# Sprung bicycle saddle without a nose

## Who needs it
- Riders of upright city and trekking bicycles who ride in skirts and everyday clothes.
- They sit on their sit bones alone and want nothing between the thighs.
- They want cobbles and kerbs softened, on bicycles without rear suspension.

## Goals
- Carries riders up to 100 kg, with sit bones 100 to 130 mm apart.
- Sinks 5 to 12 mm when 700 N rests on its middle.
- Has at least 15 mm of travel before hard parts meet, and no such contact with 1,000 N on its middle.
- Worn suspension parts can be changed with ordinary hand tools, without opening the padding.

## Size and mass
- At most 160 mm long and 250 mm wide.
- Top of the seat at most 110 mm above the centreline of the rails, unloaded.
- At most 1 kg, without the clamp.

## Fit to the bicycle
- Held by the usual seat-post clamp for two parallel round rails: 7 mm diameter, 43 to 44 mm between centres.
- The clamp's cradle is 35 mm long. The saddle must slide at least 15 mm in it.

## Loads, after ISO 4210
- 1,000 N down on the seat, repeated.
- 650 N down, 25 mm from the front or rear end.
- 250 N sideways.
- 400 N up under the top, 25 mm from either end.
- Nothing may break, come loose or stay bent.

## Surroundings
- Kept outdoors in rain; road vibration throughout its life.

## Volume
- 30,000 a year.

## Design

## Holding up a seat with no nose

A long saddle can rest on a far-forward front support. This one has 160 mm at most, so its supports stand close together and the load moves easily from one to another. I weigh the main choices at that length.

| Choice | Taken | Rejected | Why it loses |
|---|---|---|---|
| Suspension | Three coil springs | Front hinge, two rear springs | 15 mm of travel over 86.5 mm tips the seat 10° |
| Number of springs | Three | Four | Three already support the top; a fourth adds two joints and splits the frame's front loop |
| Frame | One bent rod | Two rails and a welded bridge | Adds welds and a jig to keep the rails parallel |
| Upper joints | Bolts from below into blind inserts | Bolts down through the shell | Their heads lie under the padding, which must then be opened to change a spring |
| Padding | Foam with a gel layer | All gel | The foam fills about 0.4 litre; as gel it adds some 0.35 kg and breaks the 1 kg limit |

One spring stands at the front and two at the rear, 86.5 mm behind it. The rear pair are 110 mm apart, within the range of sit-bone spacing. There is no guide or hinge. The springs are bolted at both ends, so they also centre the top.

## How the load divides

The front spring is 47.5 mm ahead of the top's middle and the rear pair 39 mm behind it.

- 1,000 N in the middle: 1,000 × 39/86.5 = 451 N on the front spring, 275 N on each rear one.
- 650 N near the front end: 642 N on the front spring.
- 650 N near the rear end: about 353 N on each rear spring.
- 400 N up near the front end: 395 N of pull on the front spring.

The front spring decides the wire.

## Springs stiff enough, but not too stiff

The wire is 4.5 mm, the coil 39.5 mm outside and 35 mm in mean diameter. It has 2.7 turns, or about 3.05 working turns with the run-outs.

- Rate: 79,300 × 4.5⁴ / (8 × 35³ × 3.05) = 31 N/mm, or 93 N/mm for three.
- 700 N in the middle sinks the front 10 mm and the rear 6 mm.
- 4 mm wire gives 19 N/mm: 451 N then shortens the front spring 23 mm, past its stop.
- 5 mm wire gives 47 N/mm: the rear then sinks only 4 mm under 700 N.
- Shear stress with a curvature factor of 1.19 is 525 MPa at 451 N and 747 MPa at 642 N. Hard-drawn wire of this size stands about 950 MPa at rest.

The rear springs are a left-hand and a right-hand one, so that their twists oppose each other as they shorten.

Travel ends when a lower bolt's tip meets the upper bolt's head: after 19.7 mm at the front and 23.7 mm at the rear. I use one lower bolt, M8 × 30, at all three joints. It stands 8 mm past the front nut and so limits the travel there.

## A frame the clamp can slide on

The clamp fixes the rod at 7 mm; I set the runs 43.5 mm apart. They are straight for 53.7 mm, which leaves 18.7 mm of sliding in a 35 mm cradle. The rod closes round the front bolt in a loop and ends in an eye at each rear bolt.

With the clamp fully back, the front bolt is 49 mm from its edge. Then 642 N × 49 mm over two rods (2 × 33.7 mm³) gives 470 MPa. Structural steel with a 355 MPa yield point would stay bent. Hardened and tempered 42CrMo4 yields near 1,000 MPa.

A 4 mm wire brace ties the rear eyes together. It also lifts the rear springs, so the top leans forward by 2.6°; the clamp can tilt the saddle back.

## Keeping hard edges away from the rider

The shell has a 3.5 mm deck on ribs and a flange round it. Foam wraps the flange's edge about 4 mm thick and hangs 5 mm below it as a soft lip. The foam is 17 mm thick under 7 mm of gel at the centre. The cover turns round the lip, and behind it lies 5 mm higher than the rim, to clear the moving coils.

## Making 30,000 a year

| Piece | Material | Process | What it asks of the shape |
|---|---|---|---|
| Rail frame | 42CrMo4 | Bent soft on a CNC bender, hardened, dip coated | One plane, one bend radius of 8 mm |
| Cross brace | S355 | Wire formed, dip coated | Round eyes in one plane |
| Springs | Hard-drawn spring steel | Cold coiled with their eyes, shot peened, dip coated | Flat eyes on the coil's axis |
| Shell | PA6-GF30 | Injection moulded over three inserts | Draft, ribs thinner than the deck, no undercuts |
| Cushion | Foam | Poured and cured in a closed mould | Parting at the widest line, open pocket |
| Gel pad | Silicone gel | Cast from a weighed charge | Full thickness to its edge |
| Cover | Coated stretch fabric | Drawn over a form, trimmed | Smooth dome, hem to turn under |

Bolts, nuts, washers, lock washers and blind inserts are bought, zinc plated. All threads are M8. Each joint clamps steel on steel, so no plastic can creep in its grip. A locking patch holds the lower joints against vibration, since lock washers alone would not; thread locker holds the upper ones.

## Getting bolts inside the coils

1. Mould the shell over its inserts. Bond on the cushion, lay in the gel, then draw on the cover and glue its hem.
2. Pass each upper bolt and washer through the spring's steeper end. Tighten it into the shell with a 5 mm key through the 9 mm lower eye.
3. Lay on the brace and the rail frame, and push the lower bolts through.
4. Slide washers, lock washers and nuts in between the coils. The gap is 10.1 mm and a nut is 6.8 mm high.
5. Align the rails and tighten with a 13 mm spanner and a 5 mm key.

## Check against the brief

| Target | Verdict |
|---|---|
| 160 × 250 mm | Met: about 142 × 220 mm |
| 110 mm above the rails' centreline | Met: 99 mm |
| 1 kg | Met: declared at 923 g; the pieces add up to about 770 g |
| Rails and 15 mm of sliding | Met: 7 mm, 43.5 mm centres, 18.7 mm |
| Sinks 5 to 12 mm | To be tested: the springs give 6 to 10 mm, and the padding adds its own sink |
| 15 mm of travel; no contact at 1,000 N | Met: 19.7 mm, of which about 14.5 mm is used |
| Sit bones 100 to 130 mm apart | Met: the gel is 170 mm wide at its widest line, and right over the rear springs it reaches about 69 mm from the middle, past 130/2 = 65 mm. A plain ellipse would end there at about 53 mm, so the gel has fuller rear corners |
| Springs changed without opening the padding | Met: both ends unbolt from below |
| 1,000 N repeated | To be tested: unpeened, I expect the front spring to have a narrow fatigue margin. A spring that breaks can make the rider fall, so all three are shot peened. How much margin that adds is not yet known, and they must be tested in that state before release |
| 650 N at the ends | To be tested: stresses in the frame and springs are within limits, but 642 N / 31 N/mm is 20.7 mm, so the front bolts may touch; the clamped ends should reduce this. The brief allows contact at this load if it does no damage; should the test show damage, an M8 × 25 front lower bolt gives 24.7 mm of travel |
| 250 N sideways, 400 N up | To be tested |
| Rain and vibration | To be tested |

Other weak spots:
- Padding thins from 24 mm at the centre to about 18 mm over the rear springs. A thicker dome would raise the seat.
- There is no buffer or roll stop. 740 N wholly on one rear spring uses up its 23.7 mm, and a 100 kg rider who leans to one side can exceed that. This stays open: the rear joints need rubber buffers before release.
- Under heavy one-sided load the coils may come within about 1.4 mm of the cover. This is an estimate, to be checked on the first saddles.

design.py (build123d, millimetres) builds the pieces and their assembly, and ends with product, the parts list, where each made piece names the folder of its shop programs. Its other words: bodies: what moves as one, the first standing still; joins: how the copies of a body hold; joints: a tree, each at 0 in the pose drawn; holds_by: the pair that keeps a setting, or hand, or load; stops: copies that meet at the end of a range; springs: their two ends; order: each copy with the way it comes from, and how far; show: about six seconds of the product at work; stands: false if it is held, hung or bolted down; mounted: what a wall, door or bench holds; part_of: the larger machine; carries: the load of its use; yearly: how many are made in a year; spec: the ratings, loads, sizes and flows of such a product; turn: leaves its place by turning.

FILE: design.py
"""Noseless bicycle saddle: a padded oval top on three coil springs over a bent rod frame. +x is forward."""
import functools
import math

from build123d import *


# Fasteners, all M8. Every joint clamps steel on steel and is tightened to 10 N m
THREAD, THREAD_PITCH, HEX_AF = 8, 1.25, 13
EYE_BORE = 9  # medium clearance in all wire eyes
LOWER_BOLT_L, FLANGE_D, FLANGE_T, DOME_D, DOME_H = 30, 19, 1.5, 16, 4
UPPER_BOLT_L, BUTTON_D, BUTTON_RIM, BUTTON_H = 14, 14, 0.7, 4.4  # ISO 7380
SOCKET_AF, SOCKET_DEPTH, SOCKET_LAND = 5, 2.8, 6  # key socket in both heads
INSERT_L, INSERT_AF, INSERT_THREAD_L, COLLAR_D, COLLAR_T = 12, 12, 10, 16, 1.6  # blind nuts moulded into the shell
WAIST_D, WAIST_Z, WAIST_H = 10, 6, 3  # the groove that anchors them
NUT_H = 6.8
WASHER_D, WASHER_BORE, WASHER_T = 16, 8.4, 1.6
LOCK_D, LOCK_WIDTH, LOCK_T, LOCK_SPLIT = 14.8, 3, 2, 0.5

# Spring axes
FRONT_X, REAR_X = 47.5, -39
REAR_Y = 55  # half the spacing of the rear pair, under the sit bones

# Rail frame: standard saddle rails for a seat-post clamp, 7 mm round at 43.5 mm centres, straight over 54 mm
RAIL_D, RAIL_CENTRES = 7, 43.5
RAIL_EYE_WRAP, RAIL_SPLAY, RAIL_TAPER = 270, 85, 50
RAIL_PINCH = 35  # the front loop is pinched in behind its bolt

# Cross brace between the rear bolts
BRACE_D = 4
BRACE_WRAP = 290

# Springs: about 31 N/mm each. Bolted at both eyes and free at rest, they are loaded by the rider alone
WIRE_D, COIL_OD, COIL_PITCH, COIL_TURNS = 4.5, 39.5, 14.6, 2.7
SPRING_EYE_WRAP = 245
STEEP_END, FLAT_END = 135, 45  # degrees that climb in the half turn between coil and eye
STEEP_PITCH = 20  # opens the steep end wide enough to let the upper bolt and its washer in
REAR_TWIST = 150  # the rear pair are turned by this much, so that their top turns rise toward the middle
EYE_SINK = 3  # the upper eyes stand this far up inside the top's rim
ROLL = 12  # degrees that the top leans to either side with 740 N on one sit bone
LIFT = 4  # their mean stretch under a pull of 400 N at the middle; only their tension ends the lift

# Padded top: an oval that closes to a dome
PAD_HALF_L, PAD_HALF_W, PAD_H, PAD_EDGE_R = 71.5, 110, 43, 3
PLAN_FULLNESS = 2.5  # power of the outline's superellipse
SIDE_FULLNESS, CROWN_ALONG, CROWN_ACROSS = 3, 2.5, 3  # powers of the dome's superellipses
FLANK_LEAN = 4  # the flanks lean in by this much over the height
CROWN_X = -3  # the crown lies a little behind the middle
THIGH_RELIEF = 0.18  # the shoulders narrow by this share toward the front, to clear the thighs
COVER_T = 1
LIP_W, LIP_RUN, LIP_R = 4.5, 3.5, 2  # the rim is a soft lip of foam that hangs below the shell's edge
HEM_Z = 5  # behind the lip the hem lies this high, clear of the loaded coils whichever way they are turned
COVER_TURN_IN, HEM_NOTCH_D = 20, 22  # the hem is glued to the lip, and over 12 mm to the shell; it is notched at the bosses
GEL_X, GEL_HALF_L, GEL_HALF_W, GEL_T, GEL_TAPER = -5, 48, 84, 7, 3  # an oval like the top's, its full rear corners under the sit bones

# Shell
WALL, DECK_Z, DRAFT, ROOT_R = 3.5, 18, 1, 1
SHELL_INSET, SHELL_EDGE_R = 6, 1.5  # 4 mm of foam wrap the flange's rounded edge
SKIRT_INSET, SKIRT_RUN = 18, 3
RIB_T, RIB_Z, COIL_ROOM = 2.6, 2.5, 42  # the ribs are notched over each coil
RIBS = [*[(0, k * REAR_Y / 2, 2 * PAD_HALF_L, RIB_T) for k in range(-2, 3)], (REAR_X, 0, RIB_T, 2 * REAR_Y),
        *[(REAR_X + k * (FRONT_X - REAR_X) / 4, 0, RIB_T, 2 * PAD_HALF_W) for k in range(1, 4)]]  # x, y, length, width
BOSS_D, BULGE_TAPER = 20, 5  # the skirt bulges round each insert
SPRUE_X, SPRUE_D, SPRUE_Z = -44, 5, 20.5  # the sprue is cut off 0.5 mm over the deck, deep under the foam

# Sizes that follow
RAIL_R = (EYE_BORE + RAIL_D) / 2  # one radius for all its bends
BRACE_EYE_R = (EYE_BORE + BRACE_D) / 2
SPRING_EYE_R = (EYE_BORE + WIRE_D) / 2
COIL_R = (COIL_OD - WIRE_D) / 2
RUN_OUT_R = (COIL_R + SPRING_EYE_R) / 2
STEEP_RISE = STEEP_PITCH * STEEP_END / 360
SPRING_H = STEEP_RISE + COIL_PITCH * (COIL_TURNS + FLAT_END / 360) + WIRE_D
RAIL_TOP = DOME_H + RAIL_D
SEATS = [(FRONT_X, 0, RAIL_TOP), (REAR_X, -REAR_Y, RAIL_TOP + BRACE_D), (REAR_X, REAR_Y, RAIL_TOP + BRACE_D)]  # under each spring
LEAN = math.degrees(math.atan2(BRACE_D, FRONT_X - REAR_X))  # the brace lifts the rear
RIM_Z = RAIL_TOP + SPRING_H - EYE_SINK + FRONT_X * math.tan(math.radians(LEAN))
BOSSES = [(x, y, z + SPRING_H + COLLAR_T - RIM_Z) for x, y, z in SEATS]  # from the middle of the rim
UPPER_SEAT = SPRING_H - WIRE_D - WASHER_T  # of the upper bolt's head
TRAVEL = RAIL_TOP + UPPER_SEAT - BUTTON_H - DOME_H - LOWER_BOLT_L  # the front spring bottoms first, with 1400 N on the middle of the top
UNDER_Z = HEM_Z + COVER_T  # the underside of the shell's flange
FLANGE_Z = UNDER_Z + WALL  # its top
BOSS_PLAN = [(x - FLANGE_Z * math.tan(math.radians(LEAN)), y) for x, y, z in SEATS]  # where the bosses pass the leaning flange
TEST_X = PAD_HALF_L - 25  # test loads act 25 mm from either end
TILT = Rot(0, LEAN, 0)
UP = (Align.CENTER, Align.CENTER, Align.MIN)
DOWN = (Align.CENTER, Align.CENTER, Align.MAX)


def rail_form():
    """Start, heading and moves (straight, bend to the left, radius) of the rail, from the near eye to the far one."""
    splay, taper = math.radians(RAIL_SPLAY), math.radians(RAIL_TAPER)
    eye = Vector(REAR_X, -REAR_Y)
    leave = eye + Vector(0, RAIL_R).rotate(Axis.Z, RAIL_SPLAY)
    neck = Vector(FRONT_X, 0) + Vector(0, -2 * RAIL_R).rotate(Axis.Z, -RAIL_PINCH) + Vector(0, RAIL_R).rotate(Axis.Z, RAIL_TAPER)
    leg, slant = (-RAIL_CENTRES / 2 - leave.Y) / math.sin(splay), (RAIL_CENTRES / 2 + neck.Y) / math.sin(taper)
    splay_cut, taper_cut = RAIL_R * math.tan(splay / 2), RAIL_R * math.tan(taper / 2)
    parallel = neck.X - slant * math.cos(taper) - taper_cut - leave.X - leg * math.cos(splay) - splay_cut
    straights = [leg - splay_cut, parallel, slant - taper_cut, 0]
    bends = [(-RAIL_EYE_WRAP, RAIL_R), (-RAIL_SPLAY, RAIL_R), (RAIL_TAPER, RAIL_R), (-RAIL_TAPER - RAIL_PINCH, RAIL_R)]
    loop = (180 + 2 * RAIL_PINCH, RAIL_R)
    moves = [(s, *b) for s, b in zip([0, *straights, *straights[::-1]], [*bends, loop, *bends[::-1]])]
    heading = Vector(1, 0).rotate(Axis.Z, RAIL_SPLAY + RAIL_EYE_WRAP)
    return eye + heading.rotate(Axis.Z, 90) * RAIL_R, heading, moves


def brace_form():
    """The same for the brace: a straight with an eye at each end."""
    heading = Vector(0, 1).rotate(Axis.Z, -BRACE_WRAP)
    start = Vector(0, -REAR_Y) + heading.rotate(Axis.Z, -90) * BRACE_EYE_R
    return start, heading, [(0, BRACE_WRAP, BRACE_EYE_R), (2 * REAR_Y, BRACE_WRAP, BRACE_EYE_R)]


def spring_form(hand):
    """Start, heading and arcs (angle, radius, pitch) of a spring, from eye to eye; hand is 1 for right, -1 for left."""
    start = Vector(SPRING_EYE_R, 0, WIRE_D / 2).rotate(Axis.Z, -hand * SPRING_EYE_WRAP)
    heading = Vector(0, hand).rotate(Axis.Z, -hand * SPRING_EYE_WRAP)
    return start, heading, [
        (SPRING_EYE_WRAP, SPRING_EYE_R, 0),
        (180 - STEEP_END, RUN_OUT_R, 0),
        (STEEP_END, RUN_OUT_R, STEEP_PITCH),
        (360 * COIL_TURNS, COIL_R, COIL_PITCH),
        (FLAT_END, RUN_OUT_R, COIL_PITCH),
        (180 - FLAT_END, RUN_OUT_R, 0),
        (SPRING_EYE_WRAP, SPRING_EYE_R, 0),
    ]


def bent_rod(d, start, heading, moves):
    with BuildPart() as rod:
        with BuildLine():
            at, way = start, heading
            for straight, angle, radius in moves:
                if straight:
                    at = Line(at, at + way * straight) @ 1
                arc = JernArc(at, way, radius, angle)
                at, way = arc @ 1, arc % 1
        with BuildSketch(Plane(start, z_dir=heading)):
            Circle(d / 2)
        sweep()
    return rod.part


def make_rail_frame():
    return bent_rod(RAIL_D, *rail_form())


def make_cross_brace():
    return bent_rod(BRACE_D, *brace_form())


def coil_spring(hand):
    start, heading, arcs = spring_form(hand)
    runs, at, way = [], start, heading
    for angle, radius, pitch in arcs:
        centre, steps = at + way.rotate(Axis.Z, hand * 90) * radius, round(angle / 22.5)
        turns = [angle * k / steps for k in range(steps + 1)]
        runs.append([centre + (at - centre).rotate(Axis.Z, hand * a) + Vector(0, 0, pitch * a / 360) for a in turns])
        at, way = runs[-1][-1], way.rotate(Axis.Z, hand * angle)
    with BuildPart() as spring:
        with BuildLine():
            flats = [ThreePointArc(run[0], run[1], run[-1]) for run in runs[:2] + runs[-2:]]
            Spline(*runs[2], *runs[3][1:], *runs[4][1:], tangents=[flats[1] % 1, flats[2] % 0], tangent_scalars=(1, 1))
        with BuildSketch(Plane(start, z_dir=heading)):
            Circle(WIRE_D / 2)
        sweep()
    return spring.part


def make_left_hand_spring():
    return coil_spring(-1)


def make_right_hand_spring():
    return coil_spring(1)


def oval(half_l, half_w, centre_x=0, relief=0):
    """The top's outline, narrowed toward the front by the share relief."""
    turns, points = [math.tau * k / 24 for k in range(25)], []
    for t in turns[:-1]:
        reach = (abs(math.cos(t)) ** PLAN_FULLNESS + abs(math.sin(t)) ** PLAN_FULLNESS) ** (-1 / PLAN_FULLNESS)
        along, across = reach * math.cos(t), reach * math.sin(t)
        points.append((centre_x + half_l * along, half_w * across * (1 - relief * along)))
    return Edge.make_spline(points, periodic=True, parameters=turns)


def rim_recess(inset):
    """The hollow behind the lip, larger all round by inset."""
    return oval_block(inset, LIP_W - inset / 2, inset + HEM_Z, LIP_W + LIP_RUN - inset / 2)


@functools.cache
def pad_body(inset):
    """The solid top, smaller all round by inset."""
    with BuildPart() as pad:
        for angle in range(0, 89, 4):
            rise = math.sin(math.radians(angle))
            left = 1 - rise ** SIDE_FULLNESS
            half_l = (PAD_HALF_L - inset - FLANK_LEAN * rise) * left ** (1 / CROWN_ALONG)
            half_w = (PAD_HALF_W - inset - FLANK_LEAN * rise) * left ** (1 / CROWN_ACROSS)
            with BuildSketch(Plane.XY.offset(inset + rise * (PAD_H - 2 * inset))):
                make_face(oval(half_l, half_w, CROWN_X * rise ** 2, THIGH_RELIEF * rise ** 2))
        loft()
        add(rim_recess(inset), mode=Mode.SUBTRACT)
        fillet(pad.faces().sort_by(Axis.Z)[0].inner_wires()[0].edges(), LIP_R - inset)
        fillet(pad.faces().sort_by(Axis.Z)[0].outer_wire().edges(), PAD_EDGE_R - inset)
    return pad.part


@functools.cache
def oval_block(z0, inset0, z1, inset1):
    """A tapered block on the top's outline, between two heights over the rim."""
    with BuildPart() as block:
        for z, inset in ((z0, inset0), (z1, inset1)):
            with BuildSketch(Plane.XY.offset(z)):
                make_face(oval(PAD_HALF_L - inset, PAD_HALF_W - inset))
        loft()
    return block.part


def make_cover():
    with BuildPart() as cover:
        add(pad_body(0))
        add(pad_body(COVER_T), mode=Mode.SUBTRACT)
        add(oval_block(0, COVER_TURN_IN, FLANGE_Z, COVER_TURN_IN), mode=Mode.SUBTRACT)
        with Locations(BOSS_PLAN):
            Cylinder(HEM_NOTCH_D / 2, FLANGE_Z, align=UP, mode=Mode.SUBTRACT)
    return cover.part


@functools.cache
def gel_pocket():
    """All that lies over the floor and within the wall of the cushion's pocket."""
    with BuildPart() as pocket:
        for z, taper in ((DECK_Z, GEL_TAPER), (PAD_H + GEL_T, 0)):
            with BuildSketch(Plane.XY.offset(z)):
                make_face(oval(GEL_HALF_L - taper, GEL_HALF_W - taper, GEL_X, THIGH_RELIEF))
        loft()
        add(Pos(0, 0, -GEL_T) * pad_body(COVER_T), mode=Mode.SUBTRACT)
    return pocket.part


def make_gel_pad():
    with BuildPart() as gel:
        add(pad_body(COVER_T))
        add(gel_pocket(), mode=Mode.INTERSECT)
    return gel.part


@functools.cache
def shell_outside(under_z=UNDER_Z):
    """The shell as a solid: flange, skirt and deck. The cushion's pocket is the same, carried on down through the lip."""
    with BuildPart() as shell:
        add(oval_block(under_z, SHELL_INSET, FLANGE_Z, SHELL_INSET))
        fillet(shell.edges().filter_by(lambda edge: edge.is_closed), SHELL_EDGE_R)
        add(oval_block(FLANGE_Z, SKIRT_INSET, DECK_Z, SKIRT_INSET + SKIRT_RUN))
        with BuildSketch(Plane.XY.offset(DECK_Z)), Locations(BOSS_PLAN):
            Circle(BOSS_D / 2)
        extrude(amount=FLANGE_Z - DECK_Z, taper=-BULGE_TAPER)
        flange, deck = shell.faces().filter_by(Plane.XY).sort_by(Axis.Z)[-2:]
        fillet(flange.inner_wires()[0].edges() + deck.edges(), 2 * ROOT_R)
    return shell.part


@functools.cache
def shell_hollow():
    """The room under the deck, between the ribs and bosses."""
    with BuildPart() as ribs:
        for x, y, length, width in RIBS:
            with BuildSketch(Plane((x, y, DECK_Z))):
                Rectangle(length, width)
            extrude(amount=-DECK_Z - WALL, taper=DRAFT / 2)
        split(bisect_by=Plane(TILT).offset(RIB_Z))
        with Locations(BOSSES):
            Cone(COIL_ROOM / 2 + DECK_Z / 2, COIL_ROOM / 2, DECK_Z / 2, align=DOWN, mode=Mode.SUBTRACT)
    with BuildPart() as hollow:
        add(TILT * oval_block(0, SKIRT_INSET, DECK_Z - WALL, COVER_TURN_IN + SKIRT_RUN))
        add(ribs.part, mode=Mode.SUBTRACT)
        with Locations(BOSSES):
            Cone(BOSS_D / 2, BOSS_D / 2 + DECK_Z * math.tan(math.radians(DRAFT)), DECK_Z, align=UP, mode=Mode.SUBTRACT)
        fillet(hollow.faces().group_by(Axis((0, 0, 0), Plane(TILT).z_dir), tol_digits=3)[-1].edges(), ROOT_R)
    return hollow.part


def insert_outside():
    """An insert as a solid, its collar under z = 0: a hexagon against turning, grooved against pulling out."""
    with BuildPart() as insert:
        Cylinder(COLLAR_D / 2, COLLAR_T, align=DOWN)
        with BuildSketch():
            RegularPolygon(INSERT_AF / 2, 6, major_radius=False, rotation=30)
        extrude(amount=INSERT_L - COLLAR_T)
        with BuildSketch(Plane.XY.offset(WAIST_Z - COLLAR_T)):
            Circle(COLLAR_D / 2)
            Circle(WAIST_D / 2, mode=Mode.SUBTRACT)
        extrude(amount=WAIST_H, mode=Mode.SUBTRACT)
    return insert.part


def make_insert():
    with BuildPart() as insert:
        add(insert_outside())
        with Locations((0, 0, -COLLAR_T)):
            Cylinder(THREAD / 2, INSERT_THREAD_L, align=UP, mode=Mode.SUBTRACT)
    return insert.part


@functools.cache
def shell_solid():
    """The shell before it is hollowed, as it leans: ribs and bosses reach below the flange."""
    with BuildPart() as shell:
        add(TILT * shell_outside())
        add(TILT * oval_block(RIB_Z, COVER_TURN_IN + 2 * SKIRT_RUN, UNDER_Z, COVER_TURN_IN + ROOT_R))
        with Locations(BOSSES):
            Cone(BOSS_D / 2, BOSS_D / 2 + WALL * math.tan(math.radians(DRAFT)), WALL, align=UP)
        with Locations((SPRUE_X, 0, SPRUE_Z)):
            Cylinder(SPRUE_D / 2, WALL / 2, align=DOWN)
    return shell.part


def make_shell():
    insert = insert_outside()
    with BuildPart() as shell:
        add(shell_solid())
        add(shell_hollow(), mode=Mode.SUBTRACT)
        with Locations(BOSSES):
            add(insert, mode=Mode.SUBTRACT)
    return shell.part


def make_cushion():
    with BuildPart() as cushion:
        add(pad_body(COVER_T))
        add(gel_pocket(), mode=Mode.SUBTRACT)
        add(shell_outside(0), mode=Mode.SUBTRACT)
    return cushion.part


def make_nut():
    land, corner, cut = 0.49 * HEX_AF, 0.585 * HEX_AF, 0.05 * HEX_AF
    with BuildPart() as nut:
        with BuildSketch():
            RegularPolygon(HEX_AF / 2, 6, major_radius=False)
        extrude(amount=NUT_H)
        with BuildSketch(Plane.XZ):
            Polygon((0, 0), (land, 0), (corner, cut), (corner, NUT_H - cut), (land, NUT_H), (0, NUT_H), align=None)
        revolve(axis=Axis.Z, mode=Mode.INTERSECT)
        Hole(THREAD / 2)
    return nut.part


def socket_bolt(length, rim_d, rim_h, dome_d, head_h):
    """A bolt whose head is a dome on a round rim."""
    with BuildPart() as bolt:
        with BuildSketch(Plane.XZ):
            with BuildLine():
                Polyline((SOCKET_LAND / 2, head_h), (0, head_h), (0, rim_h), (dome_d / 2, rim_h))
                SagittaArc((SOCKET_LAND / 2, head_h), (dome_d / 2, rim_h), (head_h - rim_h) / 7)
            make_face()
        revolve(axis=Axis.Z)
        Cylinder(rim_d / 2, rim_h, align=UP)
        Cylinder(THREAD / 2, length, align=DOWN)
        chamfer(bolt.edges().sort_by(Axis.Z)[0], THREAD_PITCH / 2)
        with BuildSketch(Plane.XY.offset(head_h)):
            RegularPolygon(SOCKET_AF / 2, 6, major_radius=False)
        extrude(amount=-SOCKET_DEPTH, mode=Mode.SUBTRACT)
    return bolt.part


def make_upper_bolt():
    return socket_bolt(UPPER_BOLT_L, BUTTON_D, BUTTON_RIM, BUTTON_D, BUTTON_H)


def make_lower_bolt():
    return socket_bolt(LOWER_BOLT_L, FLANGE_D, FLANGE_T, DOME_D, DOME_H)


def make_washer():
    with BuildPart() as washer:
        Cylinder(WASHER_D / 2, WASHER_T, align=UP)
        Hole(WASHER_BORE / 2)
    return washer.part


def make_lock_washer():
    with BuildPart() as washer:
        Cylinder(LOCK_D / 2, LOCK_T, align=UP)
        Hole(LOCK_D / 2 - LOCK_WIDTH)
        with Locations(Location((LOCK_D / 2, 0, LOCK_T / 2), (30, 0, 0))):
            Box(LOCK_D / 2, LOCK_SPLIT, 4 * LOCK_T, mode=Mode.SUBTRACT)
    return washer.part


def on_seats(height):
    """A place on each spring's axis, so high over the spring's underside."""
    return [Pos(x, y, z + height) for x, y, z in SEATS]


# Front, near rear and far rear spring. The front one stands with its steep end up, the mirrored rear pair with theirs down.
SPRINGS, HANDS = ["Left-hand spring-1", "Left-hand spring-2", "Right-hand spring-1"], (-1, -1, 1)
SPRING_PLACES = [on_seats(SPRING_H)[0] * Rot(0, 180, 0) * Rot(0, 0, 180 + 360 * COIL_TURNS),
                 *[on_seats(0)[k] * Rot(0, 0, -HANDS[k] * REAR_TWIST) for k in (1, 2)]]

if __name__ == "__main__":
    top = Pos(0, 0, RIM_Z)
    left_spring, washer, lock_washer = make_left_hand_spring(), make_washer(), make_lock_washer()
    nut, lower_bolt, upper_bolt, insert = make_nut(), make_lower_bolt(), make_upper_bolt(), make_insert()
    assembly = Compound(children=[
        Pos(0, 0, DOME_H + RAIL_D / 2) * make_rail_frame(),  # Rail frame-1
        Pos(REAR_X, 0, RAIL_TOP + BRACE_D / 2) * Rot(0, 0, 180) * make_cross_brace(),  # Cross brace-1
        *[place * left_spring for place in SPRING_PLACES[:2]],  # Left-hand spring
        SPRING_PLACES[2] * make_right_hand_spring(),  # Right-hand spring-1
        *[Pos(x, y, DOME_H) * Rot(180, 0, 0) * lower_bolt for x, y, z in SEATS],  # Lower bolt
        *[place * washer for place in on_seats(WIRE_D)],  # Washer
        *[place * washer for place in on_seats(UPPER_SEAT)],  # Washer
        *[place * lock_washer for place in on_seats(WIRE_D + WASHER_T)],  # Lock washer
        *[place * Rot(0, 0, turn) * nut for place, turn in zip(on_seats(WIRE_D + WASHER_T + LOCK_T), (30, 0, 0))],  # Nut
        *[place * Rot(180, 0, 0) * upper_bolt for place in on_seats(UPPER_SEAT)],  # Upper bolt
        *[place * insert for place in on_seats(SPRING_H + COLLAR_T)],  # Insert
        top * make_shell(),  # Shell-1
        top * TILT * make_cushion(),  # Cushion-1
        top * TILT * make_gel_pad(),  # Gel pad-1
        top * TILT * make_cover(),  # Cover-1
    ])


def copies(piece, numbers=(1, 2, 3)):
    return [f"{piece}-{n}" for n in numbers]


def m8_thread(male, z0, z1):
    return [{"male": male, "d": THREAD, "pitch": THREAD_PITCH, "from": [0, 0, z0], "to": [0, 0, z1]}]


def outward(seat, turn):
    """The way out of a spring, so many degrees along its winding from the steep end's eye."""
    place = SPRING_PLACES[seat]
    return (place * Rot(0, 0, HANDS[seat] * turn) * Pos(1, 0)).position - place.position


def between_coils(copy, seat, middle, lift):
    """A step of assembly: a nut or washer passes in where the coils are open, then along its bolt."""
    height = abs(SEATS[seat][2] + middle + lift - SPRING_PLACES[seat].position.Z)
    way = outward(seat, 360 * (height - WIRE_D / 2 - STEEP_RISE) / COIL_PITCH) * COIL_OD
    return {"put": [copy], "path": [[0, 0, lift], [way.X, way.Y, 0]]}


# An upper bolt passes its spring's steep end aslant, in moves (outward, upward), and swings up into the eye
SWING_R, SWING_Z, SWING = 26, 5.5, 36
FRONT_ENTRY = -130, [(-10, -3.5), (-8.5, 12), (-26, 4)]
REAR_ENTRY = 35, [(-3, -22), (9.5, -2), (6.5, -8.5), (20, -7.5)]

def fit_spring(seat):
    """Steps of assembly: bolt and washer go into the loose spring, and a 5 mm key drives the bolt through the empty lower eye."""
    turn, moves = REAR_ENTRY if seat else FRONT_ENTRY
    way, bolt, spring = outward(seat, turn), f"bolt {seat + 1}", f"spring {seat + 1}"
    pivot = on_seats(SPRING_H - WIRE_D + SWING_Z)[seat].position + way * SWING_R
    return [{"group": bolt, "steps": [{"put": [f"Upper bolt-{seat + 1}"]}, {"put": [f"Washer-{seat + 4}"], "from": [0, 0, 1], "travel": 20}]},
            {"group": spring, "steps": [{"put": [SPRINGS[seat]]},
                                        {"put": [f"@{bolt}"], "turn": {"at": list(pivot), "axis": [way.Y, -way.X, 0], "angle": SWING},
                                         "path": [[way.X * out, way.Y * out, up] for out, up in moves]}]},
            {"put": [f"@{spring}"], "from": [0, 0, -1], "travel": 20}]


product = {
    "name": "Noseless sprung bicycle saddle",
    "yearly": 30000,
    "pieces": {
        "Rail frame": {"folder": "rail_frame", "material": "alloy steel 42CrMo4", "finish": "black paint"},
        "Cross brace": {"folder": "cross_brace", "material": "structural steel S355", "finish": "black paint"},
        "Left-hand spring": {"folder": "left_hand_spring", "material": "spring steel", "finish": "black paint"},
        "Right-hand spring": {"folder": "right_hand_spring", "material": "spring steel", "finish": "black paint"},
        "Shell": {"folder": "shell", "material": "PA6-GF30", "finish": "black plastic"},
        "Cushion": {"folder": "cushion", "material": "foam", "finish": "#e6dcb4 plastic"},
        "Gel pad": {"folder": "gel_pad", "material": "silicone", "finish": "#5a9bd0 plastic"},
        "Cover": {"folder": "cover", "material": "fabric", "finish": "#1b1b1c plastic"},  # synthetic leather: polyurethane on stretch fabric
        "Lower bolt": {"bought": "flanged mushroom-head socket bolt M8 x 30, head 19 x 4, class 8.8, zinc plated, with thread-locking patch DIN 267-27", "material": "zinc steel", "finish": "zinc steel",
                       "grams": 16, "threads": m8_thread(True, 0, -LOWER_BOLT_L)},
        "Upper bolt": {"bought": "ISO7380 M8x14", "material": "zinc steel", "finish": "zinc steel"},  # fitted with medium thread locker
        "Insert": {"bought": "blind threaded insert for moulding in, M8 x 12, hexagon 12 with collar 16, steel, zinc plated", "material": "zinc steel", "finish": "zinc steel",
                   "grams": 8, "threads": m8_thread(False, -COLLAR_T, INSERT_THREAD_L - COLLAR_T)},
        "Nut": {"bought": "ISO4032 M8"},
        "Washer": {"bought": "ISO7089 M8"},
        "Lock washer": {"bought": "spring lock washer M8, DIN 127 B, 8.1 x 14.8 x 2", "material": "zinc steel", "finish": "zinc steel", "grams": 1.6},
    },
    "bodies": {
        "frame": ["Rail frame-1"],
        "top": ["Shell-1", "Cushion-1", "Gel pad-1", "Cover-1", *copies("Insert"), *copies("Upper bolt"), *copies("Washer", (4, 5, 6))],
    },
    "joins": [["Cushion-1", "Shell-1", "glue"], ["Cover-1", "Shell-1", "glue"], ["Cover-1", "Cushion-1", "glue"],
              *[["Shell-1", name, "overmould"] for name in copies("Insert")]],
    # Nothing guides the top: the springs alone carry and centre it, and the rider's weight moves it.
    # It also sways and pitches: 3 degrees under 1000 N in the middle, 12 under 650 N at the front edge
    "joints": [{"name": "ride", "type": "turn-slide", "on": "frame", "moves": "top", "at": [0, 0, RIM_Z], "axis": [0, 0, -1], "about": [1, 0, 0],
                "range": {"slide": [-LIFT, TRAVEL], "turn": [-ROLL, ROLL]}, "holds_by": "load"}],
    "stops": [{"joint": "ride.slide", "at": TRAVEL, "between": ["Upper bolt-1", "Lower bolt-1"]}],
    "springs": [{"copy": name, "from": ["frame", [x, y, z]], "to": ["top", [x, y, z + SPRING_H]]} for name, (x, y, z) in zip(SPRINGS, SEATS)],
    "order": [
        {"put": copies("Insert")},
        {"put": ["Shell-1"], "from": [0, 0, 1], "travel": 25},  # moulded over them
        {"put": ["Cushion-1"], "from": [0, 0, 1], "travel": 25},
        {"put": ["Gel pad-1"], "from": [0, 0, 1], "travel": 25},
        {"put": ["Cover-1"], "from": [0, 0, 1], "travel": 55},  # stretched over the pad, then its edge is turned under and glued
        *[step for k in range(3) for step in fit_spring(k)],
        {"put": ["Cross brace-1"], "from": [0, 0, -1], "travel": 20},
        {"put": ["Rail frame-1"], "from": [0, 0, -1], "travel": 20},
        {"put": copies("Lower bolt"), "from": [0, 0, -1], "travel": 35},
        *[between_coils(f"Washer-{k + 1}", k, WIRE_D + WASHER_T / 2, 21) for k in range(3)],
        *[between_coils(f"Lock washer-{k + 1}", k, WIRE_D + WASHER_T + LOCK_T / 2, 19) for k in range(3)],
        *[between_coils(f"Nut-{k + 1}", k, WIRE_D + WASHER_T + LOCK_T + NUT_H / 2, 16) for k in range(3)],
    ],
    "show": [{"move": {"ride.slide": sink, "ride.turn": roll}, "seconds": seconds}
             for sink, roll, seconds in ((8, 0, 1.2), (14, 0, 0.5), (3, 0, 0.6), (11, 0, 0.5), (8, 5, 0.8), (8, -5, 1), (8, 0, 0.6), (0, 0, 1))],
    "carries": [{"on": ["Cover-1"], "newtons": 1000}],
    "stands": False,
    "mounted": ["Rail frame-1"],  # the seat post's clamp holds only its two parallel runs
    "part_of": "bicycle",
    "spec": {"size": [143, 220, None], "grams": 923,
             "loads": [*[{"on": "Cover-1", "newtons": 650, "way": [0, 0, -1], "at": [end * TEST_X, 0, RIM_Z + PAD_H]} for end in (1, -1)],
                       {"on": "Cover-1", "newtons": 250, "way": [0, 1, 0]},
                       *[{"on": "Shell-1", "newtons": 400, "way": [0, 0, 1], "at": [end * TEST_X, 0, RIM_Z]} for end in (1, -1)]]},
}
